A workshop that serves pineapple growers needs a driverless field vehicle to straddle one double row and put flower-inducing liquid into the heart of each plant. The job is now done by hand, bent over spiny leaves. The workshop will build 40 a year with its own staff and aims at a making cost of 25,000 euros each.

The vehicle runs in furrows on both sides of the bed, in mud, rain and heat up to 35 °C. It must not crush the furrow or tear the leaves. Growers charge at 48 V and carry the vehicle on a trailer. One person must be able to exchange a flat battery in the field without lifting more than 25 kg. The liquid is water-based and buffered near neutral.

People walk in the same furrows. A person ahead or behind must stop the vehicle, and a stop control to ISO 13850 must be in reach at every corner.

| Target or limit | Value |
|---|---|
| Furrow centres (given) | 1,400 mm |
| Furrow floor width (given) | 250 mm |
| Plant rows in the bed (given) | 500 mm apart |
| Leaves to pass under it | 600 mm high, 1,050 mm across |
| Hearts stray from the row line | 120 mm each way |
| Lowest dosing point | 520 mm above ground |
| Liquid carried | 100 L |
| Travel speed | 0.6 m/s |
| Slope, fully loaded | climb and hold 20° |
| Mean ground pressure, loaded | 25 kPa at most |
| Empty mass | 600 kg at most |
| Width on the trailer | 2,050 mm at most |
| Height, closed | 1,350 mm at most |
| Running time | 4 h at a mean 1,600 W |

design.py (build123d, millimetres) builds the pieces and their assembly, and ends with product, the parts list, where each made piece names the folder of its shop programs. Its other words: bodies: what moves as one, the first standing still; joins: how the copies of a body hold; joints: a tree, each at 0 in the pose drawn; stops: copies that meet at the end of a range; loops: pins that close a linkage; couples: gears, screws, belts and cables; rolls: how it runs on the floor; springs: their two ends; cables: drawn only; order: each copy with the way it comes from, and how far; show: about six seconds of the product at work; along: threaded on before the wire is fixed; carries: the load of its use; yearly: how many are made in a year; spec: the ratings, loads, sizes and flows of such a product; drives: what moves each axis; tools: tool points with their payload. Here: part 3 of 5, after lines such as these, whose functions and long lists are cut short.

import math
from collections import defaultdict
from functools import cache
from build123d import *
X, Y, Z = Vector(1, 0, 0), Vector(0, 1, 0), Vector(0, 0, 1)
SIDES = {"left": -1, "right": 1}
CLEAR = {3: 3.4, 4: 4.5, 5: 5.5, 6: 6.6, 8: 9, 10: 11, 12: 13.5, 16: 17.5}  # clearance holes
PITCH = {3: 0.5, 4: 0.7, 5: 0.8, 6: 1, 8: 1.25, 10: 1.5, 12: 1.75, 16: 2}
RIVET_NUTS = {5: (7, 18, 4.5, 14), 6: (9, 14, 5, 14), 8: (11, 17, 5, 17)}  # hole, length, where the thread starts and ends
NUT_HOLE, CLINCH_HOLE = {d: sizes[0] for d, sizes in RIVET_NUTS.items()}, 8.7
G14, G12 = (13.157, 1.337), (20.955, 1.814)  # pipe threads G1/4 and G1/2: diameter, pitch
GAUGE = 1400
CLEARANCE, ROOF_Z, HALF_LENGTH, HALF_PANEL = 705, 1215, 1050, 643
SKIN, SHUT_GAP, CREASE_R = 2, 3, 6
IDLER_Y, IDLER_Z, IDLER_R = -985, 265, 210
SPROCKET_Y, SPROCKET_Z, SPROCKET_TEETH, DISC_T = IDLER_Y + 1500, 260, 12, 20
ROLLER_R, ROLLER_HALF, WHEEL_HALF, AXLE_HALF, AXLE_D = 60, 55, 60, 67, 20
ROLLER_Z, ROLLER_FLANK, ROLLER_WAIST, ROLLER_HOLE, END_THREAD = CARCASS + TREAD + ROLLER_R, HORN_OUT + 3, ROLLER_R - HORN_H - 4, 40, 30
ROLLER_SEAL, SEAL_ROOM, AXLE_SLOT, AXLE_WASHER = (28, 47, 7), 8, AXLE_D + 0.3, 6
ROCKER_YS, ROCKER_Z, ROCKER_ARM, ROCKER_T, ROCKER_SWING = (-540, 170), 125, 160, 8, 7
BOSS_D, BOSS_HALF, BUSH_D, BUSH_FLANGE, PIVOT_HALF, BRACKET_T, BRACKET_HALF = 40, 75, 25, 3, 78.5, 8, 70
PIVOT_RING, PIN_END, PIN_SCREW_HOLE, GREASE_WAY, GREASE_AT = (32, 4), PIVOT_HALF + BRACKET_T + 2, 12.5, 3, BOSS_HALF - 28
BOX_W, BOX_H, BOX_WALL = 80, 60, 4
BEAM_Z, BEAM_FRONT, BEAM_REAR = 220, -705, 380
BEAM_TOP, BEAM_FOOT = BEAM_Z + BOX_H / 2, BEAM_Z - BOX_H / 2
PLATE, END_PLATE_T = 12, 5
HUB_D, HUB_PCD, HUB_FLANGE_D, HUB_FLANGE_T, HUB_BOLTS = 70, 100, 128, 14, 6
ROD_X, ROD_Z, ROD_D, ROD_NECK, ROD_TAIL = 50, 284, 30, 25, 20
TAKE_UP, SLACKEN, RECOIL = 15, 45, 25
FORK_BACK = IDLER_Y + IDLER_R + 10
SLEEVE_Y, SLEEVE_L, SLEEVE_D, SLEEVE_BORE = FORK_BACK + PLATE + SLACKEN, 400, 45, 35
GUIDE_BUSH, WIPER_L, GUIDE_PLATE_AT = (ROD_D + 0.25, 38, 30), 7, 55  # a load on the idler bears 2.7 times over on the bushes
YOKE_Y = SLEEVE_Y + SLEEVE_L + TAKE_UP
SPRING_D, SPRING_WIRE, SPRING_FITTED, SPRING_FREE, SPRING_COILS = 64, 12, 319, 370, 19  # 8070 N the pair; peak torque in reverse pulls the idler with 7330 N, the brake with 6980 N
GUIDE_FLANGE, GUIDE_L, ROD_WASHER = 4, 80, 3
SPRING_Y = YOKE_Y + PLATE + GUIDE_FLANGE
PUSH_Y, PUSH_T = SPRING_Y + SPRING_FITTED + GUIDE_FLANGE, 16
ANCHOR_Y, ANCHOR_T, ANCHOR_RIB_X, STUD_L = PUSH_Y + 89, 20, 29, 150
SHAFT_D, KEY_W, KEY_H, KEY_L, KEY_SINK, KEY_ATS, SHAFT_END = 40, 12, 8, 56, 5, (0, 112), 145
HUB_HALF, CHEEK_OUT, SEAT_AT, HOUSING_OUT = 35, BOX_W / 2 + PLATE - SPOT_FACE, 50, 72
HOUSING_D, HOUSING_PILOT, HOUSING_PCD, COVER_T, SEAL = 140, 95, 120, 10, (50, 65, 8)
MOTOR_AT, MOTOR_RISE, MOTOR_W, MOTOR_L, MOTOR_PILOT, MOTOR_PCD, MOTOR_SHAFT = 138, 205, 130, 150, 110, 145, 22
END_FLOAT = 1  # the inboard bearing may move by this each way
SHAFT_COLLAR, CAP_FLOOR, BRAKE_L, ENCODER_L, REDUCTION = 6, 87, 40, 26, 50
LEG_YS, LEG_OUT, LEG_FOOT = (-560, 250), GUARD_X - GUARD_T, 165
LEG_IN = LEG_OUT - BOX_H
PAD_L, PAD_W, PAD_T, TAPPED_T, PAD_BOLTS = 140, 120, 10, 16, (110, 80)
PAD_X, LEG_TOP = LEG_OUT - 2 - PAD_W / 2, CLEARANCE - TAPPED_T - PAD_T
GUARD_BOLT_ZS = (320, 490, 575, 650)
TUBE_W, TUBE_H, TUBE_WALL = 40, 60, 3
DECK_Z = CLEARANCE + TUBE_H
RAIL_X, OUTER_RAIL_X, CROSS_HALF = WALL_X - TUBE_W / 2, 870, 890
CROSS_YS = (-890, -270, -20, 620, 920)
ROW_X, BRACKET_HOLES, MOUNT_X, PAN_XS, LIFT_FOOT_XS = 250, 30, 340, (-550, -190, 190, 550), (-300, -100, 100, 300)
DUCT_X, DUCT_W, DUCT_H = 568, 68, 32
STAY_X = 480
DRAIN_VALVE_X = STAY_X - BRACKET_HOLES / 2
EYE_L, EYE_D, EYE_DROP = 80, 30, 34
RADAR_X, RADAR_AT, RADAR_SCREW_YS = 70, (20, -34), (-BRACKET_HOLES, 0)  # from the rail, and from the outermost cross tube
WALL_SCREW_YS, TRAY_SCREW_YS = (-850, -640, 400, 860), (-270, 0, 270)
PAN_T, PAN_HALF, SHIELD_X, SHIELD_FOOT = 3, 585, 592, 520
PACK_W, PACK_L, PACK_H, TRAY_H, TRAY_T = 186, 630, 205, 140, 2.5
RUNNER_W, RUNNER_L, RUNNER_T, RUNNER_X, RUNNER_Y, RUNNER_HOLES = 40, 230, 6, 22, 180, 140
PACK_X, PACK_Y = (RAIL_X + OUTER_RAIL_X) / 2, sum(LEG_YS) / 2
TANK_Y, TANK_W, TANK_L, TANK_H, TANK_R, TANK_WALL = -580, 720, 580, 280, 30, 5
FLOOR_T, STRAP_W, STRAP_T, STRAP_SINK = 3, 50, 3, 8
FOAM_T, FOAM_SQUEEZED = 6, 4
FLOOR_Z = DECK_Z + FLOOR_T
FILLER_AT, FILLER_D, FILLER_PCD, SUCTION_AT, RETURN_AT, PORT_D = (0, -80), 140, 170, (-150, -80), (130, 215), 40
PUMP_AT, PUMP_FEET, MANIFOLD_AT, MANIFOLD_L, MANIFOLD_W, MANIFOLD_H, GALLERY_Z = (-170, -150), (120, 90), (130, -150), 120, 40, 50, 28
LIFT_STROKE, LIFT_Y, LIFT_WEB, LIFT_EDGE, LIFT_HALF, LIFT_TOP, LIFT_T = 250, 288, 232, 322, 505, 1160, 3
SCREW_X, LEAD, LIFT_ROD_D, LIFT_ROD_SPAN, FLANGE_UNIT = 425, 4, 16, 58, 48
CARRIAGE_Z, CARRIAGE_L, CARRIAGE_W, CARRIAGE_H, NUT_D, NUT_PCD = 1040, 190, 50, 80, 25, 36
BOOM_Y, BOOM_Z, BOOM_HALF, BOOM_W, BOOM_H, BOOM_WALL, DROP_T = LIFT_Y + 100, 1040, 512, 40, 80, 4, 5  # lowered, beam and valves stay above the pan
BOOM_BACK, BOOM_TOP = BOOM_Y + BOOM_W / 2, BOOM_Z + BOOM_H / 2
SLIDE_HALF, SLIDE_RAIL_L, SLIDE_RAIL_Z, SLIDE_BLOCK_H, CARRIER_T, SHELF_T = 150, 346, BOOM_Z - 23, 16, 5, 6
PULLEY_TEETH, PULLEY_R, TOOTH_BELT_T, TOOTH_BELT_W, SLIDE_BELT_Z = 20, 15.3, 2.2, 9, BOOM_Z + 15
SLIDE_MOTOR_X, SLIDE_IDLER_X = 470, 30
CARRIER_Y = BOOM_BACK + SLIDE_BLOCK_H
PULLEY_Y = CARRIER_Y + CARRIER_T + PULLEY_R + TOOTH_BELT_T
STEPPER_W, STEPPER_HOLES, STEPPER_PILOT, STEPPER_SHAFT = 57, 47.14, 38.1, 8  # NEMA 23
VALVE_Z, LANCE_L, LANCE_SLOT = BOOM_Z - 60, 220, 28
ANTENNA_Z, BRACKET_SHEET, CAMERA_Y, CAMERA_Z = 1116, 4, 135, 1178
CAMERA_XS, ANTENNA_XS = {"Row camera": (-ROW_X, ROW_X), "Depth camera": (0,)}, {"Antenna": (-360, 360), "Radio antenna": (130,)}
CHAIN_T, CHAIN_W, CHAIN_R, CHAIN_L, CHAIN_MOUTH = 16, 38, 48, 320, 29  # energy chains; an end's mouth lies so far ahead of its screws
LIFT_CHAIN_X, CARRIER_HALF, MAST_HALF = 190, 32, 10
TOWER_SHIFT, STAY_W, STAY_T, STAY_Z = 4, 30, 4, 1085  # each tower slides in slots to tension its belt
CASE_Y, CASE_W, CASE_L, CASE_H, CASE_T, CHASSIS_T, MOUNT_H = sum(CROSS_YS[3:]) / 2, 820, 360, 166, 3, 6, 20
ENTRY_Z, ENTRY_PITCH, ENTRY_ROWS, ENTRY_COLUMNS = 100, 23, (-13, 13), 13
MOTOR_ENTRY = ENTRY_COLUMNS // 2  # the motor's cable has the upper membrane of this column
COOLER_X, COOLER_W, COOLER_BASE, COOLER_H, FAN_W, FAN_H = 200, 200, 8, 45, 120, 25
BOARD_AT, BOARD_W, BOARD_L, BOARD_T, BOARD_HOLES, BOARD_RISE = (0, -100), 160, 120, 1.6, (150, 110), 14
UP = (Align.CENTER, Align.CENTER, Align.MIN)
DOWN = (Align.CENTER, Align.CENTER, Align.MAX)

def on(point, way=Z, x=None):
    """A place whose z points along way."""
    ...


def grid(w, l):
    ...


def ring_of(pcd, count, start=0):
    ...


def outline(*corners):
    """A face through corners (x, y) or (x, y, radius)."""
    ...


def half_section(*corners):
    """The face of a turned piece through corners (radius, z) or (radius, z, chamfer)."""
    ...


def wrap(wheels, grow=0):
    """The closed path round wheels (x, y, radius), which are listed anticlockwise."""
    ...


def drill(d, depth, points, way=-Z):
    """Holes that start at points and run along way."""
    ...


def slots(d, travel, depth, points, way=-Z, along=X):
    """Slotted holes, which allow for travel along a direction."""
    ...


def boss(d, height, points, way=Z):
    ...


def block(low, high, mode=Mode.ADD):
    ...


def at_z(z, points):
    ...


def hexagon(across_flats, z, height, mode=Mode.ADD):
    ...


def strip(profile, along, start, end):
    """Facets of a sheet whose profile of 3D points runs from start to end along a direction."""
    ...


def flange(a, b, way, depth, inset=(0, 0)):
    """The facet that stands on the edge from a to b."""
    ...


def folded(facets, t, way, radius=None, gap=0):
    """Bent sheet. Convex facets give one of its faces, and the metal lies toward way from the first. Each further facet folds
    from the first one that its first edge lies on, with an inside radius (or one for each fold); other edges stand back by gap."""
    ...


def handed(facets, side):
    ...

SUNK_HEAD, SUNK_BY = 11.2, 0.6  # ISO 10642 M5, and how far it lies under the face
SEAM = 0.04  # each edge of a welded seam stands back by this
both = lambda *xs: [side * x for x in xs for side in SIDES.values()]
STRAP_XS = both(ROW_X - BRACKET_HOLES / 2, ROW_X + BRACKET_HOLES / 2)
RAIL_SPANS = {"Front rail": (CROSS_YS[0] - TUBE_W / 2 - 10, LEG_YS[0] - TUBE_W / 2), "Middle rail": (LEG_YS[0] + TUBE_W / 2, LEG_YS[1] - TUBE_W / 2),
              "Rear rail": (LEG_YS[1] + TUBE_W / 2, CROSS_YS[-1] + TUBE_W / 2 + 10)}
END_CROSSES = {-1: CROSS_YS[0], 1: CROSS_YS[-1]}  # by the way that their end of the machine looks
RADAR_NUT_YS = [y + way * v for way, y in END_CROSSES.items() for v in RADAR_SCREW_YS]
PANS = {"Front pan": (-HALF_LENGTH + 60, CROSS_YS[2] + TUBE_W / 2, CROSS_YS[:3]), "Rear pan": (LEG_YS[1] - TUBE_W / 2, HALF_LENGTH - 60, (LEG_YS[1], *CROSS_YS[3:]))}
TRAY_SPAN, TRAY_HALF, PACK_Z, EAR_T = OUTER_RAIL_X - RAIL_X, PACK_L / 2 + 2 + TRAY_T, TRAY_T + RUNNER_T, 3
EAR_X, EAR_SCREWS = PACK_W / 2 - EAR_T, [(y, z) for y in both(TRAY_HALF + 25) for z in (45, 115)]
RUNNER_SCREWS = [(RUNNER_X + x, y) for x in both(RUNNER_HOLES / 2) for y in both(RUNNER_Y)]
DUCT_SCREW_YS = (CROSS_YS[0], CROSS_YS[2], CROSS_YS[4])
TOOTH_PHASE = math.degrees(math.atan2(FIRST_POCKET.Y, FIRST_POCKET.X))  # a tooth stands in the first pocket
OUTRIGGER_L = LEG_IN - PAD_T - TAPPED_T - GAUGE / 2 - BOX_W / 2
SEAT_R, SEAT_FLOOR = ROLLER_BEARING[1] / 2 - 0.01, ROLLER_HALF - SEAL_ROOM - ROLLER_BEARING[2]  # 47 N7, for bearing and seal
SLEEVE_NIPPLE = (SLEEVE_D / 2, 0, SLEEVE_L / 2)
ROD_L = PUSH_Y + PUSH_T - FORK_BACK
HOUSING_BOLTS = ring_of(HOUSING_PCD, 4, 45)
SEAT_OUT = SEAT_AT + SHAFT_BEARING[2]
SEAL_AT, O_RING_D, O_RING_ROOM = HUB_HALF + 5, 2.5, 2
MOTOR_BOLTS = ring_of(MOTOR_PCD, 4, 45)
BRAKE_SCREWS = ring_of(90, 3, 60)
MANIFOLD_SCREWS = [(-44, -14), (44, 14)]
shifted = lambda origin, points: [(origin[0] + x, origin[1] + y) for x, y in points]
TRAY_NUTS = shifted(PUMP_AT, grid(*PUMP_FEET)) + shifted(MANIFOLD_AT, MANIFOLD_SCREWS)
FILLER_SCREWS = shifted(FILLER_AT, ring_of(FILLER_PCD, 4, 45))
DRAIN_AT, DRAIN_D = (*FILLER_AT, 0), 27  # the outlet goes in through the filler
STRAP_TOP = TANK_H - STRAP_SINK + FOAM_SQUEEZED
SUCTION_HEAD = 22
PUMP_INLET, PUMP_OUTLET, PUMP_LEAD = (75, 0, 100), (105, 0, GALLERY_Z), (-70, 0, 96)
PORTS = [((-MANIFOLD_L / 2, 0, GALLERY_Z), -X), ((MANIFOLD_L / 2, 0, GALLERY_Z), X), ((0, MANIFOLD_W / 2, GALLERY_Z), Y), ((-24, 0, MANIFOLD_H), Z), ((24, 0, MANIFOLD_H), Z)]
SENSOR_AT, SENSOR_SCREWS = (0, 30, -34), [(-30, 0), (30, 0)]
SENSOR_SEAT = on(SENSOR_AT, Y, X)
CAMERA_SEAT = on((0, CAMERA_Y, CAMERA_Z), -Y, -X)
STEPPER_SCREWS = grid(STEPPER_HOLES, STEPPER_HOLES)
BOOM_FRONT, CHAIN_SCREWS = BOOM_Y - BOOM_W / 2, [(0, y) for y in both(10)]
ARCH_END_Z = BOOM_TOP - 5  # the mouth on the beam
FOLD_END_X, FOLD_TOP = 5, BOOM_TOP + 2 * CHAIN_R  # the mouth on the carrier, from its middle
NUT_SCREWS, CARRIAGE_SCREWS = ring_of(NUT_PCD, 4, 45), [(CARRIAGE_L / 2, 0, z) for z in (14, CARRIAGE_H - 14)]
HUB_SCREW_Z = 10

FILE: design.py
@cache
def make_set_screw():
    with BuildPart() as screw:
        revolve(half_section((0, -5), (2, -5, 0.48), (2, 0), (0, 0)), Axis.Z)
        hexagon(2, -2, 2, Mode.SUBTRACT)
    return screw.part


@cache
def make_idler_pulley():
    with BuildPart() as wheel:
        revolve(half_section((4.05, -6), (18, -6), (18, -5), (PULLEY_R, -5), (PULLEY_R, 5), (18, 5), (18, 6), (4.05, 6)), Axis.Z)
    return wheel.part


IDLER_DROP = BOOM_TOP - SLIDE_BELT_Z


@cache
def make_idler_stud():
    with BuildPart() as stud:
        revolve(half_section((0, -10), (6.5, -10), (6.5, -6.1), (4, -6.1), (4, 6.1), (7, 6.1), (7, IDLER_DROP), (3, IDLER_DROP), (3, IDLER_DROP + 6), (0, IDLER_DROP + 6)), Axis.Z)
    return stud.part


def toothed_belt(span):
    """Its teeth are left off"""
    wheels = [(span / 2, 0, PULLEY_R), (-span / 2, 0, PULLEY_R)]
    with BuildPart() as belt:
        extrude(Face(wrap(wheels, TOOTH_BELT_T), [wrap(wheels)]), TOOTH_BELT_W / 2, both=True)
    return belt.part


@cache
def make_lift_belt():
    return toothed_belt(SCREW_X)


@cache
def make_slide_belt():
    return toothed_belt(SLIDE_MOTOR_X - SLIDE_IDLER_X)


DROP_X = SCREW_X + CARRIAGE_L / 2
DROP_SCREWS = [(x, z) for x in (DROP_X - 60, DROP_X - 32) for z in (BOOM_Z - 20, BOOM_Z + 20)]


def drop_bracket(side):
    y, low, front = BOOM_FRONT - DROP_T, BOOM_Z - BOOM_H / 2, LIFT_Y - CARRIAGE_W / 2
    web = [(DROP_X, v, z) for v, z in ((y, low), (y, BOOM_TOP), (front + CARRIAGE_W + 4, CARRIAGE_Z + CARRIAGE_H), (front, CARRIAGE_Z + CARRIAGE_H), (front, CARRIAGE_Z), (y - 28, low))]
    with BuildPart() as bracket:
        add(folded(handed([web, flange(web[0], web[1], -X, 74)], side), DROP_T, X * side, 7))
        drill(CLEAR[6], DROP_T, [(side * DROP_X, LIFT_Y + v, CARRIAGE_Z + z) for _, v, z in CARRIAGE_SCREWS], X * side)
        slots(CLEAR[6], TOWER_SHIFT, DROP_T, [(side * x, y, z) for x, z in DROP_SCREWS], Y)
    return bracket.part


@cache
def make_left_drop_bracket():
    return drop_bracket(-1)


@cache
def make_right_drop_bracket():
    return drop_bracket(1)


RAIL_HOLE_XS, RAIL_SCREW_XS, BUMPER_X = range(-160, 161, 40), both(40, 120, 160), SLIDE_HALF + 30
MOTOR_SHELF_SCREWS, IDLER_SHELF_SCREWS, HOME_X = (-16, 16), (-60, 60), ROW_X - SLIDE_HALF - CARRIER_HALF + 4
BEAM_TOP_NUTS = [(x, 0, BOOM_H / 2) for x in [x + u for x in both(SLIDE_MOTOR_X) for u in MOTOR_SHELF_SCREWS] + list(IDLER_SHELF_SCREWS)]
BEAM_FRONT_NUTS = [(side * x, -BOOM_W / 2, z - BOOM_Z) for side in SIDES.values() for x, z in DROP_SCREWS]


@cache
def make_spray_beam():
    section = Face(Wire.make_rect(BOOM_W, BOOM_H), [Wire.make_rect(BOOM_W - 2 * BOOM_WALL, BOOM_H - 2 * BOOM_WALL)])
    rear = lambda offsets: [(x + u, BOOM_W / 2, SLIDE_RAIL_Z - BOOM_Z) for x in both(ROW_X) for u in offsets]
    with BuildPart() as beam:
        extrude(Plane.YZ * section, BOOM_HALF, both=True)
        drill(3, BOOM_WALL, rear(RAIL_SCREW_XS), -Y)
        drill(4, BOOM_WALL, rear(both(BUMPER_X)), -Y)
        drill(4, BOOM_WALL, [(x, v, BOOM_H / 2) for x in both(ROW_X - CHAIN_MOUTH) for _, v in CHAIN_SCREWS])
        drill(4, BOOM_WALL, [(x + u, -BOOM_W / 2, ARCH_END_Z - CHAIN_MOUTH - BOOM_Z) for x in both(LIFT_CHAIN_X) for _, u in CHAIN_SCREWS], Y)
        drill(NUT_HOLE[5], BOOM_WALL, BEAM_TOP_NUTS)
        drill(NUT_HOLE[6], BOOM_WALL, BEAM_FRONT_NUTS, Y)
    return beam.part


SHELF_REACH = PULLEY_Y - BOOM_Y


@cache
def make_motor_shelf():
    """Its slots tension the belt."""
    with BuildPart() as shelf:
        with BuildSketch():
            with Locations((0, SHELF_REACH / 2 + 6)):
                RectangleRounded(66, SHELF_REACH + 52, 5)
            with Locations([(x, 0) for x in MOTOR_SHELF_SCREWS]):
                SlotCenterToCenter(8, CLEAR[5], mode=Mode.SUBTRACT)
        extrude(amount=SHELF_T)
        drill(STEPPER_PILOT + 0.3, SHELF_T, [(0, SHELF_REACH, SHELF_T)])
        drill(CLEAR[5], SHELF_T, at_z(SHELF_T, shifted((0, SHELF_REACH), STEPPER_SCREWS)))
    return shelf.part


HOME_Y = CARRIER_Y + CARRIER_T / 2 - BOOM_Y


@cache
def make_idler_shelf():
    with BuildPart() as shelf:
        with BuildSketch():
            with Locations((0, SHELF_REACH / 2 - 2)):
                RectangleRounded(2 * HOME_X + 26, SHELF_REACH + 36, 5)
        extrude(amount=SHELF_T)
        drill(CLEAR[5], SHELF_T, [(x, 0, SHELF_T) for x in IDLER_SHELF_SCREWS])
        drill(6, SHELF_T, [(x, SHELF_REACH, SHELF_T) for x in both(SLIDE_IDLER_X)])
        drill(12, SHELF_T, [(x, HOME_Y, SHELF_T) for x in both(HOME_X)])
    return shelf.part


BLOCK_SCREWS = grid(20, 25)  # MGN15C


@cache
def make_slide_rail():
    with BuildPart() as rail:
        Box(SLIDE_RAIL_L, 15, 10, align=UP)
        for y in (-7.5, 6):
            block((-SLIDE_RAIL_L / 2, y, 6), (SLIDE_RAIL_L / 2, y + 1.5, 8), Mode.SUBTRACT)
        drill(3.5, 10, [(x, 0, 10) for x in RAIL_HOLE_XS])
        drill(6, 4.5, [(x, 0, 10) for x in RAIL_HOLE_XS])
    return rail.part


@cache
def make_slide_block():
    with BuildPart() as runner:
        block((-21, -16, 4), (21, 16, SLIDE_BLOCK_H))
        block((-21, -7.55, 4), (21, 7.55, 10.05), Mode.SUBTRACT)
        for y in (-7.55, 6.05):
            block((-21, y, 6.05), (21, y + 1.5, 7.95))
        drill(3, 4, at_z(SLIDE_BLOCK_H, BLOCK_SCREWS))
    return runner.part


@cache
def make_bumper():
    with BuildPart() as bumper:
        revolve(half_section((0, -6), (2, -6), (2, 0), (6, 0), (6, 14, 1), (0, 14)), Axis.Z)
    return bumper.part


# The carrier's x runs along the beam and its y down, from the rail's middle.
CLAMP_Y, VALVE_Y = SLIDE_RAIL_Z - SLIDE_BELT_Z, SLIDE_RAIL_Z - VALVE_Z
CLAMP_SCREWS, VALVE_SCREWS = [(0, -10), (0, 10)], [(-12, 0), (12, 0)]


@cache
def make_nozzle_carrier():
    """Its shoulders trip the home sensor, and its mast reaches over the beam for the chain's end."""
    top, foot, shoulder = SLIDE_RAIL_Z - FOLD_TOP, VALVE_Y + 16, CLAMP_Y - 19
    with BuildPart() as carrier:
        add(folded(strip([(0, foot, CARRIER_T), (0, top, CARRIER_T), (0, top, BOOM_FRONT - CARRIER_Y)], X, -CARRIER_HALF, CARRIER_HALF), CARRIER_T, -Z, 7))
        with BuildSketch():
            with Locations([(x, shoulder - 38) for x in both(MAST_HALF + 20)]):
                RectangleRounded(40, 76, 5)
        extrude(amount=CARRIER_T, mode=Mode.SUBTRACT)
        drill(4, CARRIER_T, [(x, top, BOOM_Y - CARRIER_Y + v) for x in both(CHAIN_MOUTH - FOLD_END_X) for _, v in CHAIN_SCREWS], Y)
        drill(CLEAR[3], CARRIER_T, at_z(CARRIER_T, BLOCK_SCREWS))
        drill(4, CARRIER_T, at_z(CARRIER_T, shifted((0, CLAMP_Y), CLAMP_SCREWS)))
        drill(CLEAR[4], CARRIER_T, at_z(CARRIER_T, shifted((0, VALVE_Y), VALVE_SCREWS)))
    return carrier.part


@cache
def make_belt_clamp():
    with BuildPart() as clamp:
        with BuildSketch():
            RectangleRounded(30, 34, 3)
        extrude(amount=CARRIER_T)
        drill(CLEAR[4], CARRIER_T, at_z(CARRIER_T, CLAMP_SCREWS))
    return clamp.part


VALVE_INLET, VALVE_OUTLET, VALVE_LEAD, METER_INLET, METER_LEAD = (0, 0, 38), (0, 20, 17), (40, 0, 46), (0, -34, 44), (0, 0, 62)
NOZZLE_Y, NOZZLE_Z = CARRIER_Y + CARRIER_T + VALVE_OUTLET[2], VALVE_Z - VALVE_OUTLET[1] - LANCE_L - 32


@cache
def make_valve():
    with BuildPart() as valve:
        block((-17, -20, 0), (17, 20, VALVE_INLET[2]))
        boss(28, 38, [(17, 0, 22)], X)  # coil
        boss(14, 14, [VALVE_LEAD], -Z)
        drill(G14[0], 11, [VALVE_INLET])
        drill(G14[0], 11, [VALVE_OUTLET], -Y)
        drill(4, 23, [VALVE_INLET])
        drill(4, 22, [VALVE_OUTLET], -Y)
        drill(4, 10, at_z(0, VALVE_SCREWS), Z)
    return valve.part


@cache
def make_flow_meter():
    with BuildPart() as meter:
        boss(G14[0], 10, [(0, 0, 0)], -Z)
        hexagon(19, 0, 7)
        boss(28, 54, [(0, 0, 2)])
        boss(20, -METER_INLET[1], [(0, 0, METER_INLET[2])], -Y)
        boss(10, 8, [METER_LEAD], -Z)
        drill(8, METER_INLET[2] + 15, [(0, 0, -10)], Z)
        drill(6, -METER_INLET[1], [METER_INLET], Y)
    return meter.part


# ---------------------------------------------------------------- control box

MOUNTS = [(x, y - CASE_Y) for x in both(MOUNT_X) for y in CROSS_YS[3:]]
BOARD_SCREWS = shifted(BOARD_AT, grid(*BOARD_HOLES))
ENTRY_L, ENTRY_T, MOTOR_CABLE = ENTRY_PITCH * ENTRY_COLUMNS, 10, 18
ENTRY_SCREWS, COOLER_SCREWS = grid(ENTRY_L + 20, 44), grid(160, COOLER_W - 12)
COOLER_HOLES, LID_Z = [p for x in both(COOLER_X) for p in shifted((x, 0), COOLER_SCREWS)], CASE_H + FOAM_SQUEEZED
ENTRY_HOLES = [((k - (ENTRY_COLUMNS - 1) / 2) * ENTRY_PITCH, v) for k in range(ENTRY_COLUMNS) for v in ENTRY_ROWS]
# Bought units on the mounting plate: width, length and height, then the middle of each copy
UNITS = {"Track driver": ((130, 190, 45), [(-285, 20), (285, 20)]), "Computer": ((170, 130, 48), [(0, 85)]),
         "Converter 24 V": ((100, 160, 38), [(155, 85)]), "Converter 12 V": ((75, 75, 30), [(155, -45)]), "Safety relay": ((110, 70, 45), [(155, -130)]),
         "Contactor": ((90, 60, 48), [(-155, 125)]), "Fuse box": ((110, 70, 32), [(-152, 35)]),
         "Receiver": ((100, 80, 28), [(-155, -110)]), "Bus bar": ((150, 22, 16), [(0, -15), (-290, -130)]), "Distributor": ((110, 70, 30), [(270, -130)])}
STUD_H = 8


def unit_screws(name):
    w, l, _ = UNITS[name][0]
    return grid(w - 12, l - 24) if l > 100 else [(6 - w / 2, 0), (w / 2 - 6, 0)]


def terminals(name):
    """The tops of a unit's terminals and sockets, in rows."""
    w, l, h = UNITS[name][0]
    if name == "Safety relay":
        return [(x, y, h + STUD_H) for y in (-24, 0, 24) for x in range(-35, 36, 14)]
    across, rows = min(int((w - 24) // 20), 6), 2 if l > 65 else 1
    return [((i - (across - 1) / 2) * 20, (j - (rows - 1) / 2) * l / 2, h + STUD_H) for j in range(rows) for i in range(across)]


@cache
def make_unit(name):
    w, l, h = UNITS[name][0]
    with BuildPart() as unit:
        Box(w, l, 3, align=UP)
        Box(w - 24, l, h, align=UP)
        if l > 100:
            with Locations([(0, y, h) for y in range(-20, 21, 10)]):
                Box(w - 24, 5, 10, align=DOWN, mode=Mode.SUBTRACT)  # cooling ribs
        boss(13, STUD_H, terminals(name), -Z)
        drill(CLEAR[4], 3, at_z(3, unit_screws(name)))
    return unit.part


@cache
def make_control_box():
    """Floor and long walls; its origin is the middle of the mounting plate's top."""
    half = CASE_L / 2
    with BuildPart() as case:
        add(folded(strip([(0, -half, CASE_H), (0, -half, -CHASSIS_T), (0, half, -CHASSIS_T), (0, half, CASE_H)], X, -CASE_W / 2, CASE_W / 2), CASE_T, -Y))
        drill(CLEAR[6], CASE_T, at_z(-CHASSIS_T, MOUNTS))  # the rubber mounts shut these
        drill(CLEAR[4], CASE_T, at_z(-CHASSIS_T, COOLER_HOLES))  # and the coolers, on thermal compound, these
    return case.part


@cache
def make_box_end():
    half, floor = CASE_L / 2 + CASE_T, -CHASSIS_T - CASE_T
    with BuildPart() as end:
        with BuildSketch(Plane.YZ):
            add(outline((-half, CASE_H), (-half, floor, 2 * CASE_T), (half, floor, 2 * CASE_T), (half, CASE_H)))
            with Locations((0, ENTRY_Z)):
                RectangleRounded(ENTRY_L, 50, 8, mode=Mode.SUBTRACT)
        extrude(amount=CASE_T)
        drill(NUT_HOLE[5], CASE_T, [(0, y, ENTRY_Z + z) for y, z in ENTRY_SCREWS], X)
    return end.part


COOLER_PLUG = (FAN_W / 2 + 10, 0, -COOLER_H - FAN_H / 2)


@cache
def make_cooler():
    """Outside the sealed box: its fan draws the body's air through the fins, and blows it out through the pan."""
    with BuildPart() as cooler:
        Box(COOLER_W, COOLER_W, COOLER_BASE, align=DOWN)
        with GridLocations(0, 10, 1, 18):
            Box(COOLER_W, 2, COOLER_H, align=DOWN)
        block((-FAN_W / 2, -FAN_W / 2, -COOLER_H - FAN_H), (FAN_W / 2, FAN_W / 2, -COOLER_H))
        drill(FAN_W - 6, FAN_H, [(0, 0, -COOLER_H)])  # the impeller is left off
        boss(10, 10, [COOLER_PLUG], -X)
        drill(CLEAR[4], COOLER_BASE, at_z(0, COOLER_SCREWS))
    return cooler.part


@cache
def make_lid_pillar():
    """It clamps the box to its mount, and stops the lid with the gasket squeezed by a third."""
    with BuildPart() as pillar:
        hexagon(10, 0, LID_Z)
        boss(6, 16, [(0, 0, 0)], -Z)
        drill(6, 14, [(0, 0, LID_Z)])
    return pillar.part


@cache
def make_mounting_plate():
    """It lies on the box's floor, and spreads the units' heat over it."""
    with BuildPart() as plate:
        with BuildSketch():
            RectangleRounded(CASE_W - 70, CASE_L - 32, 10)
        extrude(amount=-CHASSIS_T)
        drill(CLEAR[6], CHASSIS_T, at_z(0, MOUNTS))
        drill(4.2, CHASSIS_T, at_z(0, BOARD_SCREWS))
        drill(4, CHASSIS_T, at_z(0, COOLER_HOLES + [p for name, (_, middles) in UNITS.items() for middle in middles for p in shifted(middle, unit_screws(name))]))
    return plate.part


LID_W, LID_L = CASE_W + 2 * CASE_T + 5, CASE_L + 2 * CASE_T + 5


@cache
def make_box_lid():
    """Its rims hang 2.5 clear of the box, outside the gasket, and shed water."""
    top = [Vector(x, y, 0) for x, y in ((-LID_W / 2, -LID_L / 2), (LID_W / 2, -LID_L / 2), (LID_W / 2, LID_L / 2), (-LID_W / 2, LID_L / 2))]
    with BuildPart() as lid:
        add(folded([top, *(flange(top[k - 1], top[k], -Z, 30) for k in range(4))], SKIN, Z, gap=SEAM))
        drill(7, SKIN, at_z(SKIN, MOUNTS))
    return lid.part


@cache
def make_lid_gasket():
    with BuildPart() as gasket:
        with BuildSketch():
            RectangleRounded(LID_W - 2, LID_L - 2, 3)
            RectangleRounded(LID_W - 24, LID_L - 24, 3, mode=Mode.SUBTRACT)
        extrude(amount=-FOAM_T)
    return gasket.part


@cache
def make_entry_plate():
    with BuildPart() as plate:
        with BuildSketch():
            RectangleRounded(ENTRY_L + 36, 64, 8)
        extrude(amount=ENTRY_T)
        drill(12, ENTRY_T, at_z(ENTRY_T, ENTRY_HOLES))
        drill(MOTOR_CABLE + 2, ENTRY_T, at_z(ENTRY_T, [ENTRY_HOLES[2 * MOTOR_ENTRY + 1]]))
        drill(CLEAR[5], ENTRY_T, at_z(ENTRY_T, ENTRY_SCREWS))
    return plate.part


@cache
def make_box_mount():
    with BuildPart() as mount:
        revolve(half_section((0, -18), (3, -18, 0.5), (3, 0), (15, 0), (15, MOUNT_H), (3, MOUNT_H), (3, MOUNT_H - 9), (0, MOUNT_H - 9)), Axis.Z)
    return mount.part


@cache
def make_controller_board():
    with BuildPart() as board:
        with BuildSketch():
            Rectangle(BOARD_W, BOARD_L)
            with Locations(grid(*BOARD_HOLES)):
                Circle(1.6, mode=Mode.SUBTRACT)
        extrude(amount=BOARD_T)
    return board.part


# The board's terminals, in rows along its long edges
BOARD_PLUGS = {"lamps": (-59, -39), "supply": (-42, -39), "switched": (-25, -39), "pump": (-8, -39), "left valve": (9, -39), "right valve": (26, -39), "left brake": (43, -39), "right brake": (60, -39),
               "CAN": (-58, 42), "serial": (-42, 42), "left meter": (-26, 42), "right meter": (-10, 42), "pressure": (6, 42), "left home": (22, 42), "right home": (38, 42), "lift home": (54, 42)}

CAN_SOCKET_H = 8  # the CAN lead ends on top of its socket


# ---------------------------------------------------------------- where each copy goes, what holds it, and in which order

places = defaultdict(list)
bodies = {"frame": []}
joins, joints, stops, loops, couples, springs, drives, order = ([] for _ in range(8))
SCREWS = set()


def fit(piece, place, body="frame"):
    """Sets the next copy of a piece on a body, and gives its name."""
    places[piece].append(place)
    bodies.setdefault(body, []).append(f"{piece}-{len(places[piece])}")
    return bodies[body][-1]


def put(steps, copies, way, travel=60, **more):
    """Adds a step that brings copies in from way."""
    steps.append({"put": [copies] if isinstance(copies, str) else list(copies), "from": list(Vector(way)), "travel": travel, **more})
    return copies


def group(steps, name, inner, way, travel):
    steps.append({"group": name, "steps": inner})
    put(steps, "@" + name, way, travel)


def screw(steps, d, length, points, way, body="frame", head="Cap", travel=0):
    """Screws whose heads bear at points and look along way. All go in with medium thread locker, unless they have a locknut."""
    SCREWS.add((head, d, length))
    return put(steps, [fit(f"{head} screw M{d}x{length}", on(p, way), body) for p in points], way, travel or length + 3)


def join(how, first, *others):
    joins.extend([other, first, how] for other in others)


def rivet_nuts(steps, d, wall, points, way, body="frame"):
    """Threads for a thin wall, set after coating with their mouths at points; wall is a copy, or gives the copy at a point."""
    for point, copy in zip(points, put(steps, [fit(f"Rivet nut M{d}", on(p, way), body) for p in points], way, RIVET_NUTS[d][1] + 3)):
        join("crimp", wall(Vector(point)) if callable(wall) else wall, copy)  # upset behind the wall by a pulling tool


def joint(name, kind, parent, at, axis, **more):
    """A joint, named as the body that it moves."""
    joints.append({"name": name, "type": kind, "on": parent, "moves": name, "at": list(Vector(at)), "axis": list(Vector(axis)), **more})


def stop(name, at, first, second):
    stops.append({"joint": name, "at": at, "between": [first, second]})


def spots(place, points):
    """Points of a piece, in the machine."""
    return [(place * Pos(*p)).position for p in points]


def fit_wheel(steps, wheel, centre, carrier, body):
    """Axle, bearings, seals and dust collars of a roller or an idler; the room behind each seal is packed with grease."""
    joint(body, "hinge", carrier, centre, X)
    for way in (-X, X):
        seat = on(centre + way * SEAT_FLOOR, way)
        inner, outer = fit("Roller bearing inner", seat, carrier), fit("Roller bearing outer", seat, body)
        put(steps, [inner, outer], way, 40)
        if way == -X:
            axle = put(steps, fit("Axle", on(centre, X), carrier), X, 140)
        join("press", wheel, outer, put(steps, fit("Roller seal", on(centre + way * ROLLER_HALF, -way), body), way, 25))
        join("press", axle, inner)
    for way in (-X, X):
        put(steps, fit("Dust collar", on(centre + way * ROLLER_HALF, way), carrier), way, 25)


def clamp_wheel(steps, centre, body):
    """The plates are welded 0.6 further apart than the wheel is wide, and these screws spring them onto its collars."""
    for way in (-X, X):
        seat = centre + way * (WHEEL_HALF + ROCKER_T)
        put(steps, fit("Axle washer", on(seat, way), body), way, 10)
        screw(steps, 12, 25, [seat + way * AXLE_WASHER], way, body)


def fit_rocker(steps, name, pivot, bracket, out):
    """A rocking link with its two rollers; gives their joints and copies."""
    inner, rollers = [], []
    tube = put(inner, fit("Rocker boss", on(pivot, X), name), X)
    for way in (-X, X):
        plate = put(inner, fit("Rocker plate", Pos(pivot + way * (WHEEL_HALF + ROCKER_T / 2)), name), way, 20)
        join("weld", tube, plate)
    for way in (-X, X):
        join("press", tube, put(inner, fit("Rocker bush", on(pivot + way * BOSS_HALF, way), name), way, 30))
    for k, arm in enumerate((-ROCKER_ARM, ROCKER_ARM), 1):
        centre, body, wheel = Vector(pivot.X, pivot.Y + arm, ROLLER_Z), f"{name} roller {k}", []
        rollers.append((body, put(wheel, fit("Roller", on(centre, X), body), X)))
        fit_wheel(wheel, rollers[-1][1], centre, name, body)
        group(inner, body, wheel, -Z, 100)
        clamp_wheel(inner, centre, name)
    for way in (-X, X):  # they shut the gaps between boss and ears
        put(inner, fit("Pivot O-ring", on(pivot + way * (BOSS_HALF + PIVOT_HALF) / 2, way), name), way, 10)
    group(steps, name, inner, -Z, 150)
    put(steps, fit("Rocker pin", on(pivot, out, Y)), out, 180)
    screw(steps, 12, 25, [pivot - out * (PIVOT_HALF + BRACKET_T)], -out)
    put(steps, fit("Grease nipple", on(pivot + out * PIN_END, out)), out, 10)
    joint(name, "hinge", "frame", pivot, X, range=[-ROCKER_SWING, ROCKER_SWING], holds_by="load")
    for end in (-ROCKER_SWING, ROCKER_SWING):
        stop(name, end, plate, bracket)
    return rollers


def fit_tensioner(steps, side, x, sleeve, anchor):
    """Idler, fork, recoil springs and tension stud; gives the idler's joint and disc."""
    fork, pack, nuts, idler = (f"{side} {word}" for word in ("recoil", "tensioner", "tension nut", "idler"))
    centre, level, rod_xs, inner, wheel = Vector(x, IDLER_Y, IDLER_Z), lambda y, dx=0: Vector(x + dx, y, ROD_Z), (-ROD_X, ROD_X), [], []
    back = put(inner, fit("Fork back", Pos(level(FORK_BACK)), fork), Y)
    rods = put(inner, [fit("Guide rod", on(level(FORK_BACK, dx), Y), fork) for dx in rod_xs], Y, 20)
    cheeks = put(inner, [fit("Fork cheek", Pos(centre + way * (WHEEL_HALF + ROCKER_T / 2)), fork) for way in (-X, X)], -Y, 20)
    join("weld", back, *rods, *cheeks)
    hub = put(wheel, fit("Idler hub", on(centre, X, Z), idler), X)
    disc = put(wheel, fit("Idler disc", on(centre, X, Z), idler), X, 80)
    screw(wheel, 10, 35, spots(on(centre, X, Z), at_z(DISC_T / 2, ring_of(HUB_PCD, HUB_BOLTS))), X, idler)
    fit_wheel(wheel, hub, centre, fork, idler)
    group(inner, idler, wheel, -Y, 260)
    clamp_wheel(inner, centre, fork)
    push = put(steps, fit("Push plate", Pos(level(PUSH_Y)), pack), Z, 80)
    put(steps, fit("Jam nut", on(level(PUSH_Y + PUSH_T), Y), pack), Z, 60)
    nut = put(steps, fit("Tension nut", on(level(ANCHOR_Y), -Y), nuts), Z, 60)
    put(steps, fit("Tension stud", on(level(PUSH_Y), -Y), pack), Y, STUD_L)
    # With the stud backed off, the free springs drop in with 9 mm to spare, and the fork's rods are pushed through them.
    for dx in rod_xs:
        coil = []
        spring = put(coil, fit("Recoil spring", on(level(SPRING_Y, dx), Y), fork), Y)
        for y, way, body in ((YOKE_Y + PLATE, Y, fork), (PUSH_Y, -Y, pack)):
            put(coil, fit("Spring guide", on(level(y, dx), way), body), -way, GUIDE_L + 5)
        group(steps, spring.lower(), coil, Z, 80)
        springs.append({"copy": spring, "from": [fork, list(level(SPRING_Y, dx))], "to": [pack, list(level(SPRING_Y + SPRING_FITTED, dx))]})
    seat = put(steps, fit("Spring seat", Pos(level(YOKE_Y)), fork), Z, 80)
    group(steps, fork, inner, -Y, ROD_L)
    # The tension nut then squeezes the springs, with their seat against the sleeves, until the rods' ends are flush for these screws.
    washers = put(steps, [fit("Rod washer", on(level(PUSH_Y + PUSH_T, dx), Y), fork) for dx in rod_xs], Y, 10)
    screw(steps, 12, 25, [level(PUSH_Y + PUSH_T + ROD_WASHER, dx) for dx in rod_xs], Y, fork)
    locknut = put(steps, fit("Tension nut", on(level(ANCHOR_Y + ANCHOR_T), Y), f"{side} locknut"), Y, 70)
    backed_off = {nuts: 360 * SLACKEN / PITCH[16], f"{side} locknut": 360 * TAKE_UP / PITCH[16]}
    joint(pack, "slide", "frame", level(PUSH_Y), Y, range=[-TAKE_UP, SLACKEN], holds_by=[nut, anchor], after=backed_off)
    joint(fork, "slide", pack, level(SLEEVE_Y), Y, range=[0, RECOIL])
    for body, copy, way in ((nuts, nut, -Y), (f"{side} locknut", locknut, Y)):
        joint(body, "screw", pack, level(ANCHOR_Y), way, pitch=PITCH[16], range=[0, backed_off[body]])
        stop(body, 0, copy, anchor)
    stop(pack, -TAKE_UP, seat, sleeve)
    stop(pack, SLACKEN, back, sleeve)
    stop(fork, 0, washers[0], push)
    stop(fork, RECOIL, rods[0], push)
    return idler, disc


def fit_drive(steps, side, x):
    """Sprocket, shaft, housings, reducer and motor; gives the sprocket's joint and copy."""
    out, axis, body, rotor = X * SIDES[side], Vector(x, SPROCKET_Y, SPROCKET_Z), f"{side} track", f"{side} rotor"
    tooth = Y.rotate(Axis.X, TOOTH_PHASE)
    keyed = on(axis, out, tooth)

    def housing(inner, way):
        shell = put(inner, fit("Bearing housing", on(axis, way, Z)), way)
        join("press", shell, put(inner, fit("Shaft seal", on(axis + way * SEAL_AT, way)), way, 40))
        rings = [fit("Shaft bearing inner", on(axis + way * SEAT_AT, way), body), fit("Shaft bearing outer", on(axis + way * SEAT_AT, way))]
        if way == out:  # this bearing locates the shaft
            put(inner, fit("Bearing shim", on(axis + way * (SEAT_AT - END_FLOAT), way)), way, 30)
        join("press", shell, put(inner, rings, way, 30)[1])  # a push fit, in which the inboard ring can still shift
        put(inner, fit("Seal sleeve", on(axis + way * HUB_HALF, way), body), -way, 25)
        put(inner, fit("Housing O-ring", on(axis + way * (HOUSING_OUT - O_RING_ROOM / 2), way)), way, 10)
        return rings[0]

    near, far, wheel = [], [], []
    near_ring = housing(near, -out)
    group(steps, f"{side} inner housing", near, -out, 60)
    put(wheel, fit("Sprocket hub", keyed, body), out)
    sprocket = put(wheel, fit("Sprocket", keyed, body), out, 60)
    screw(wheel, 10, 35, spots(keyed, at_z(DISC_T / 2, ring_of(HUB_PCD, HUB_BOLTS))), out, body)
    group(steps, f"{side} sprocket", wheel, Y, 220)
    far_ring = housing(far, out)
    shaft = put(far, fit("Sprocket shaft", keyed, body), out, 150)
    join("press", shaft, near_ring, far_ring, *put(far, [fit("Key", keyed * Pos(SHAFT_D / 2 - KEY_SINK, 0, z), body) for z in KEY_ATS], tooth, 15))
    group(steps, f"{side} shaft", far, out, 160)
    put(steps, fit("End plate", on(axis - out * SEAT_OUT, -out), body), -out, 15)
    screw(steps, 12, 25, [axis - out * (SEAT_OUT + END_PLATE_T)], -out, body)
    put(steps, fit("Bearing cap", on(axis, -out, Z)), -out, 30)
    foot = Pos(axis + out * MOTOR_AT + Z * MOTOR_RISE)
    gearing = [fit("Reducer case", on(axis, out, Z)), fit("Reducer output", keyed, body), fit("Reducer input", foot, rotor)]
    put(steps, gearing, out, 100)
    for way in (-out, out):
        screw(steps, 8, 40, spots(on(axis, way, Z), at_z(HOUSING_OUT + COVER_T, HOUSING_BOLTS)), way)
    motor = put(steps, [fit("Motor stator", foot), fit("Motor rotor", foot, rotor)], Z, 70)
    screw(steps, 8, 25, spots(foot, at_z(12, MOTOR_BOLTS)), Z)
    brake = foot * Pos(0, 0, MOTOR_L) * Rot(0, 0, 0 if side == "right" else -120)  # its lever points to the tunnel's rear mouth
    put(steps, fit("Motor brake", brake), Z, 70)
    screw(steps, 5, 50, spots(brake, at_z(BRAKE_L, BRAKE_SCREWS)), Z)
    put(steps, fit("Motor encoder", brake * Pos(0, 0, BRAKE_L)), Z, 30)
    screw(steps, 4, 10, spots(brake, at_z(BRAKE_L + 3, ring_of(64, 2, 90))), Z)
    join("press", shaft, gearing[1])  # a keyed push fit
    join("press", motor[1], gearing[2])  # keyed, and gripped by the reducer's clamp ring
    joint(body, "hinge", "frame", axis, X)
    joint(rotor, "hinge", "frame", foot.position, Z)
    couples.append({"follows": rotor, "drive": body, "ratio": REDUCTION, "between": [gearing[2], gearing[1]], "unit": True})
    drives.append({"joint": body, "by": motor, "rated": 210, "peak": 420, "speed": 360, "brake": True})
    return body, sprocket


def fit_track_unit(side):
    out, x, steps = X * SIDES[side], SIDES[side] * GAUGE / 2, []
    beam = put(steps, fit("Track beam", Pos(x, BEAM_FRONT, BEAM_Z)), Z)
    brackets = put(steps, [fit("Rocker bracket", on((x, y, ROCKER_Z), Z, out)) for y in ROCKER_YS], -Z)
    cheeks = [put(steps, fit(f"{word.title()} drive cheek", Pos(x + s * (BOX_W + PLATE) / 2, SPROCKET_Y, SPROCKET_Z)), X * s) for word, s in SIDES.items()]
    pads = []
    for y in LEG_YS:
        root = Vector(x, y, BEAM_Z) + out * BOX_W / 2
        outrigger = put(steps, fit("Outrigger", Pos(root + out * OUTRIGGER_L / 2)), out)
        pads.append(put(steps, fit("Tapped pad", on(root + out * OUTRIGGER_L, out, Y)), out))
        join("weld", outrigger, beam, pads[-1])
    guides = put(steps, [fit("Guide plate", Pos(x, y, ROD_Z)) for y in (SLEEVE_Y + GUIDE_PLATE_AT, SLEEVE_Y + SLEEVE_L - GUIDE_PLATE_AT - PLATE)], Z)
    mouths = [on((x + dx, SLEEVE_Y, ROD_Z), Y, Z) for dx in both(ROD_X)]
    sleeves = put(steps, [fit("Guide sleeve", mouth) for mouth in mouths], -Y, SLEEVE_L)
    anchor = put(steps, fit("Anchor", Pos(x, ANCHOR_Y, ROD_Z)), Z)
    ribs = put(steps, [fit("Gusset", on((x + dx, ANCHOR_Y + ANCHOR_T, BEAM_TOP), -Y, -Z)) for dx in both(ANCHOR_RIB_X)], Z)
    join("weld", beam, *brackets, *cheeks, *guides, anchor, *ribs)  # MAG fillets, in a jig
    join("weld", anchor, *ribs)
    for guide in guides:
        join("weld", guide, *sleeves)
    for sleeve, mouth in zip(sleeves, mouths):
        for end, way in ((mouth.position, -Y), (mouth.position + Y * SLEEVE_L, Y)):
            join("press", sleeve, put(steps, fit("Guide bush", on(end - way * WIPER_L, -way)), way, 45), put(steps, fit("Rod wiper", on(end, -way)), way, 15))
        put(steps, fit("Grease nipple", mouth * on(SLEEVE_NIPPLE, X)), Z, 10)
    for y, pad in zip(LEG_YS, pads):
        join("press", pad, put(steps, fit("Pilot pin", on((SIDES[side] * (LEG_IN - PAD_T), y, BEAM_Z), out)), out, 30))
    wheels = [fit_tensioner(steps, side, x, sleeves[0], anchor)]
    for word, y, bracket in zip(("front", "rear"), ROCKER_YS, brackets):
        wheels += fit_rocker(steps, f"{side} {word} rocker", Vector(x, y, ROCKER_Z), bracket, out)
    driver, sprocket = fit_drive(steps, side, x)
    belt = fit("Track", Pos(x, 0, 0))
    steps.append({"put": [belt], "in_place": "wound"})  # an endless belt, levered on from the tunnel's side over the slack idler
    for body, wheel in wheels:
        couples.append({"follows": body, "drive": driver, "between": [wheel, sprocket], "belt": belt})
    group(order, f"{side} track unit", steps, -out, 100)
    for y in LEG_YS:
        screw(order, 12, 25, spots(on((SIDES[side] * LEG_IN, y, BEAM_Z), out, Y), at_z(0, grid(*PAD_BOLTS))), out)


def deck_tube_at(point):
    """The copy among the deck's tubes whose middle line is nearest."""
    def distance(copy):
        name, k = copy.split("-")
        local = Plane(places[name][int(k) - 1]).to_local_coords(point)
        span = RAIL_SPANS.get(name, (-CROSS_HALF, CROSS_HALF))
        return math.hypot(local.Y, max(abs(local.X) - (span[1] - span[0]) / 2, 0))
    return min((copy for copy in bodies["frame"] if copy.split("-")[0] in (*RAIL_SPANS, "Main cross", "Inner cross")), key=distance)


def fit_deck():
    along = lambda x, span: on((x, sum(span) / 2, CLEARANCE), Z, Y)
    front = put(order, fit("Main cross", Pos(0, LEG_YS[0], CLEARANCE)), Z)
    middle = put(order, [fit("Middle rail", along(x, RAIL_SPANS["Middle rail"])) for x in both(RAIL_X, OUTER_RAIL_X)], Z, 70)
    rear = put(order, fit("Main cross", Pos(0, LEG_YS[1], CLEARANCE)), Z, 70)
    ends = {name: put(order, [fit(name, along(x, RAIL_SPANS[name])) for x in both(RAIL_X)], Z, 70) for name in ("Front rail", "Rear rail")}
    join("weld", front, *middle, *ends["Front rail"])
    join("weld", rear, *middle, *ends["Rear rail"])
    for y in CROSS_YS:
        join("weld", put(order, fit("Inner cross", Pos(0, y, CLEARANCE)), Z, 70), *(ends["Front rail"] if y < LEG_YS[0] else ends["Rear rail"] if y > LEG_YS[1] else middle[:2]))
    for (way, y), rails in zip(END_CROSSES.items(), ends.values()):
        for x, rail in zip(both(RAIL_X - (TUBE_W + ROCKER_T) / 2), rails):
            join("weld", rail, put(order, fit("Tow eye", Pos(x, y - way * (EYE_L + 5), CLEARANCE)), -Z))
    pads = {}
    for y, cross in zip(LEG_YS, (front, rear)):
        for x, rail in zip(both(PAD_X), middle[2:]):
            pads[x, y] = put(order, fit("Tapped pad", on((x, y, CLEARANCE - TAPPED_T), Z, Y)), -Z)
            join("weld", pads[x, y], cross, rail)
    for (x, y), pad in pads.items():
        join("press", pad, put(order, fit("Pilot pin", on((x, y, CLEARANCE - TAPPED_T), -Z)), -Z, 30))
    spread = lambda xs, ys: [(x, y) for x in xs for y in ys]
    above = (spread(both(RAIL_X), WALL_SCREW_YS) + spread(both(RAIL_X, OUTER_RAIL_X), [PACK_Y + y for y in TRAY_SCREW_YS]) + spread(both(DUCT_X), DUCT_SCREW_YS) + spread(STRAP_XS, CROSS_YS[:3])
             + spread(both(MOUNT_X), CROSS_YS[3:]) + spread(both(STAY_X), CROSS_YS[2:3]) + spread((STAY_X - BRACKET_HOLES, STAY_X), CROSS_YS[:1]) + spread(LIFT_FOOT_XS, LEG_YS[1:]))
    below = spread(both(RAIL_X), [PACK_Y + y for y in TRAY_SCREW_YS] + RADAR_NUT_YS) + spread(PAN_XS, [y for *_, rows in PANS.values() for y in rows])
    rivet_nuts(order, 6, deck_tube_at, at_z(DECK_Z, above), Z)
    rivet_nuts(order, 6, deck_tube_at, at_z(CLEARANCE, below), -Z)


def fit_legs(side):
    s = SIDES[side]
    for word, y in zip(("front", "rear"), LEG_YS):
        steps, top = [], on((s * PAD_X, y, LEG_TOP), Z, Y)
        leg = put(steps, fit("Leg", on((s * LEG_OUT, y, 0), Z, X * s)), Z)
        pads = [put(steps, fit("Leg pad", top), Z), put(steps, fit("Leg pad", on((s * LEG_IN, y, BEAM_Z), -X * s, Y)), -X * s)]
        gusset = put(steps, fit("Gusset", on((s * LEG_IN, y, LEG_TOP), Z, X * s)), -X * s, 70)
        join("weld", leg, *pads, gusset)
        join("weld", pads[0], gusset)
        rivet_nuts(steps, 8, leg, [(s * LEG_OUT, y, z) for z in GUARD_BOLT_ZS], X * s)
        group(order, f"{side} {word} leg", steps, -Z, 30)
        screw(order, 12, 25, spots(top, at_z(0, grid(*PAD_BOLTS))), -Z)


def screw_plastic(points):
    put(order, [fit("Wide washer", on(p, -Z)) for p in points], -Z, 10)
    screw(order, 6, 16, [p - Z * WASHER for p in points], -Z, head="Button")


def tray_place(s):
    return on((s * PACK_X, PACK_Y, DECK_Z), Z, X * s)


def fit_pans():
    for side, s in SIDES.items():
        shield, tray = on((s * RAIL_X, PACK_Y, CLEARANCE), Z, X * s), tray_place(s)
        put(order, fit("Leaf shield", shield), -X * s, 60)
        screw_plastic(spots(shield, [(0, y, -PAN_T) for y in TRAY_SCREW_YS]))
        steps = []
        rivet_nuts(steps, 8, put(steps, fit("Battery tray", tray), Z), spots(tray, [(EAR_X, y, z) for y, z in EAR_SCREWS]), X * s)
        put(steps, [fit("Battery runner", tray * Pos(RUNNER_X, y, TRAY_T)) for y in both(RUNNER_Y)], Z, 20)
        put(steps, [fit("Runner screw", tray * Pos(x, y, PACK_Z - SUNK_BY)) for x, y in RUNNER_SCREWS], Z, 15)
        group(order, f"{side} battery tray", steps, Z, 60)
        screw(order, 6, 16, spots(tray, [(x, y, TRAY_T) for x in both(TRAY_SPAN / 2) for y in TRAY_SCREW_YS]), Z, head="Button")
        put(order, fit("Cable duct", Pos(s * DUCT_X, 0, DECK_Z)), Z)
        screw(order, 6, 16, [(s * DUCT_X, y, DECK_Z + SKIN) for y in DUCT_SCREW_YS], Z, head="Button")
    for name, (_, _, rows) in PANS.items():
        put(order, fit(name, Pos(0, 0, CLEARANCE)), -Z, 30)
        screw_plastic([Vector(x, y, CLEARANCE - PAN_T) for x in PAN_XS for y in rows])


WASHER = 1.6
SENSOR_DEPTHS = {"Row camera": (36, 40), "Drain valve": (36, 40), "Depth camera": (30, 35), "Radar": (30, 35), "Antenna": (5, 10), "Radio antenna": (5, 10)}  # under the screws' heads, and their length


def fit_bracketed(name, bracket, place, seat, feet, way):
    """A bought unit on its bracket, whose screws bear at feet."""
    steps, seat, (depth, length) = [], place * seat, SENSOR_DEPTHS[name]
    out = Plane(seat).z_dir
    put(steps, fit(bracket, place), out)
    copy = put(steps, fit(name, seat), out, 30)
    screw(steps, 4, length, spots(seat, at_z(depth, SENSOR_SCREWS)), out)
    group(order, copy.lower(), steps, way, 100)
    screw(order, 6, 16, spots(place, feet), way, head="Button")


def fit_sensors():
    for name, xs in CAMERA_XS.items():
        for x in xs:
            fit_bracketed(name, "Camera bracket", Pos(x, 0, 0), CAMERA_SEAT, [(u, LIFT_WEB - BRACKET_SHEET, ANTENNA_Z) for u in both(BRACKET_HOLES / 2)], -Y)
    for name, xs in ANTENNA_XS.items():
        for x in xs:
            fit_bracketed(name, "Sensor bracket", on((x, LIFT_WEB - BRACKET_SHEET, ANTENNA_Z), Y, -X), SENSOR_SEAT, [(u, 0, 0) for u in both(BRACKET_HOLES / 2)], -Y)
    for s in SIDES.values():
        for way, y in END_CROSSES.items():
            bracket = f"{'Right' if s == way else 'Left'} radar bracket"
            fit_bracketed("Radar", bracket, on((s * RAIL_X, y, CLEARANCE), Z, X * way), on((s * way * RADAR_X, *RADAR_AT), Y, X), [(0, v, -BRACKET_SHEET) for v in RADAR_SCREW_YS], -Z)


def fit_liquid():
    tank_at, pump_at, manifold_at = Pos(0, TANK_Y, FLOOR_Z), Pos(*PUMP_AT, FLOOR_Z), Pos(*MANIFOLD_AT, FLOOR_Z)
    rivet_nuts(order, 5, put(order, fit("Tank tray", Pos(0, 0, DECK_Z)), Z), at_z(FLOOR_Z, TRAY_NUTS), Z)
    steps, filler = [], tank_at * Pos(*FILLER_AT, TANK_H)
    tank = put(steps, fit("Tank", tank_at), Z)
    put(steps, fit("Tank outlet", tank_at * Pos(*DRAIN_AT)), Z, TANK_H + 20)
    put(steps, fit("Outlet elbow", tank_at * Pos(*DRAIN_AT)), -Z, 20)
    put(steps, fit("Filler ring", filler), Z, 20)
    screw(steps, 4, 20, spots(tank_at, at_z(TANK_H + 5, FILLER_SCREWS)), Z)
    for point in spots(tank_at, at_z(TANK_H - TANK_WALL, FILLER_SCREWS)):  # by hand, through the ring
        for name, drop in (("Filler washer", 0), ("Locknut M4", 1)):
            steps.append({"put": [fit(name, on(point - Z * drop, -Z))], "path": [[0, 0, -15], [filler.position.X - point.X, filler.position.Y - point.Y, 0], [0, 0, 60]]})
    put(steps, fit("Filler lid", filler), Z, 20)
    for word, port in (("Suction", SUCTION_AT), ("Return", RETURN_AT)):
        grommet, tube = put(steps, [fit(f"{word} {part}", tank_at * Pos(*port, TANK_H)) for part in ("grommet", "pipe")], Z, TANK_H)
        join("press", grommet, tank, tube)
    put(steps, fit("Strainer", tank_at * Pos(*SUCTION_AT, TANK_H + SUCTION_HEAD)), Z, 20)
    group(order, "tank", steps, Z, 60)
    for side, s in SIDES.items():
        steps, strap_at = [], Pos(s * ROW_X, TANK_Y, FLOOR_Z)
        join("glue", put(steps, fit("Tank strap", strap_at), Z), put(steps, fit("Strap pad", strap_at * Pos(0, 0, STRAP_TOP)), -Z, TANK_H + 10))
        group(order, f"{side} strap", steps, Z, TANK_H + 10)
    screw(order, 6, 20, [(x, y, FLOOR_Z + STRAP_T) for x in STRAP_XS for y in CROSS_YS[:2]], Z, head="Button")
    screw(order, 6, 16, [(x, CROSS_YS[2], FLOOR_Z) for x in STRAP_XS], Z, head="Button")
    steps = []
    put(steps, fit("Pump", pump_at), Z)
    put(steps, fit("Suction fitting", pump_at * Pos(*PUMP_INLET)), Z, 20)
    put(steps, fit("Pump fitting", pump_at * on(PUMP_OUTLET, X)), X, 20)
    group(order, "pump", steps, Z, 60)
    screw(order, 5, 25, spots(pump_at, at_z(12, grid(*PUMP_FEET))), Z)
    steps = []
    put(steps, fit("Manifold", manifold_at), Z)
    for name, (point, way) in zip(("Tube fitting", "Dosing fitting", "Dosing fitting", "Relief valve", "Pressure sensor"), PORTS):
        put(steps, fit(name, manifold_at * on(point, way)), way, 20)
    group(order, "manifold", steps, Z, 60)
    screw(order, 5, 60, spots(manifold_at, at_z(MANIFOLD_H, MANIFOLD_SCREWS)), Z)
    fit_bracketed("Drain valve", "Sensor bracket", Pos(DRAIN_VALVE_X, CROSS_YS[0], DECK_Z), SENSOR_SEAT, [(u, 0, BRACKET_SHEET) for u in both(BRACKET_HOLES / 2)], Z)


def fit_pulley(steps, name, place, bore, body, way):
    copy = put(steps, fit(name, place, body), way, 40)
    put(steps, fit("Set screw", place * on((bore / 2 + 5, 0, HUB_SCREW_Z), X), body), Plane(place).x_dir, 12)
    return copy


def fit_chain_end(steps, mouth, ahead, way, body):
    """An end link on a face that looks along way; its chain leaves the mouth ahead."""
    place = on(Vector(mouth) - ahead * CHAIN_MOUTH, way, ahead)
    put(steps, fit("Chain end", place, body), way, 20)
    screw(steps, 4, 8, spots(place, at_z(2, CHAIN_SCREWS)), way, body, "Button")


def fit_slide(steps, side):
    """Rail, belt drive and nozzle of one row."""
    s, body, rotor, idler = SIDES[side], f"{side} nozzle", f"{side} slide rotor", f"{side} slide idler"
    rail = on((s * ROW_X, BOOM_BACK, SLIDE_RAIL_Z), Y, X)
    put(steps, [fit("Slide rail", rail, "lift"), fit("Slide block", rail, body)], Y, 30)
    screw(steps, 3, 10, spots(rail, [(x, 0, 5.5) for x in RAIL_SCREW_XS]), Y, "lift")
    put(steps, [fit("Bumper", rail * Pos(x, 0, 0), "lift") for x in both(BUMPER_X)], Y, 15)
    fit_chain_end(steps, (s * ROW_X, BOOM_Y, BOOM_TOP), X * s, Z, "lift")
    fit_chain_end(steps, (s * LIFT_CHAIN_X, BOOM_FRONT, ARCH_END_Z), Z, -Y, "lift")
    carrier, inner = rail * Pos(0, 0, SLIDE_BLOCK_H), []
    valve = carrier * Pos(0, VALVE_Y, CARRIER_T)
    put(inner, fit("Nozzle carrier", carrier, body), Y)
    put(inner, fit("Valve", valve, body), Y, 20)
    screw(inner, 4, 12, spots(valve, at_z(-CARRIER_T, VALVE_SCREWS)), -Y, body)
    put(inner, fit("Lance", valve * on(VALVE_OUTLET, Y), body), -Z, 20)
    put(inner, fit("Nozzle", valve * on(VALVE_OUTLET, Y) * Pos(0, 0, LANCE_L), body), -Z, 20)
    put(inner, fit("Flow meter", valve * Pos(*VALVE_INLET), body), Y, 20)
    fit_chain_end(inner, (s * (ROW_X + FOLD_END_X), BOOM_Y, FOLD_TOP), X * s, Z, body)
    group(steps, body, inner, Y, 70)
    screw(steps, 3, 8, spots(carrier, at_z(CARRIER_T, BLOCK_SCREWS)), Y, body)
    shelf, face, inner = Pos(s * SLIDE_MOTOR_X, BOOM_Y, BOOM_TOP), on((s * SLIDE_MOTOR_X, PULLEY_Y, BOOM_TOP + SHELF_T), -Z, -X), []
    put(inner, fit("Motor shelf", shelf, "lift"), Z)
    motor = put(inner, [fit("Slide motor", face, "lift"), fit("Slide motor rotor", face, rotor)], Z, 50)
    screw(inner, 5, 12, spots(face, at_z(SHELF_T, STEPPER_SCREWS)), -Z, "lift")
    wheel = fit_pulley(inner, "Motor pulley", on((s * SLIDE_MOTOR_X, PULLEY_Y, SLIDE_BELT_Z), Z, Y), STEPPER_SHAFT, rotor, -Z)
    group(steps, f"{side} slide motor", inner, Z, 60)
    screw(steps, 5, 16, spots(shelf, [(x, 0, SHELF_T) for x in MOTOR_SHELF_SCREWS]), Z, "lift")
    stud = Pos(s * SLIDE_IDLER_X, PULLEY_Y, SLIDE_BELT_Z)
    free = put(steps, [fit("Idler pulley", stud, idler), fit("Idler stud", stud, "lift")], -Z, 20)[0]
    put(steps, fit("Home sensor", Pos(s * HOME_X, BOOM_Y + HOME_Y, BOOM_TOP + SHELF_T), "lift"), Z, 20)
    belt = fit("Slide belt", Pos(s * (SLIDE_MOTOR_X + SLIDE_IDLER_X) / 2, PULLEY_Y, SLIDE_BELT_Z), "lift")
    steps.append({"put": [belt], "in_place": "wound"})  # an endless belt, put on with the idler and tensioned by sliding the motor
    clamp_at = carrier * Pos(0, CLAMP_Y, CARRIER_T + TOOTH_BELT_T - 0.3)  # it squeezes the belt
    clamp = fit("Belt clamp", clamp_at, body)
    steps.append({"put": [clamp], "path": [[0, 8, 0], [0, 0, 60]]})
    screw(steps, 4, 12, spots(clamp_at, at_z(CARRIER_T, CLAMP_SCREWS)), Y, body)
    joint(body, "slide", "lift", rail.position, X, range=[-SLIDE_HALF, SLIDE_HALF])
    joint(rotor, "hinge", "lift", face.position, Z)
    joint(idler, "hinge", "lift", stud.position, Z)
    couples.append({"follows": rotor, "drive": body, "between": [wheel, clamp], "belt": belt, "ratio": 360 / (5 * PULLEY_TEETH)})
    couples.append({"follows": idler, "drive": rotor, "between": [free, wheel], "belt": belt})
    drives.append({"joint": body, "by": motor, "rated": 50, "peak": 70, "speed": 500})
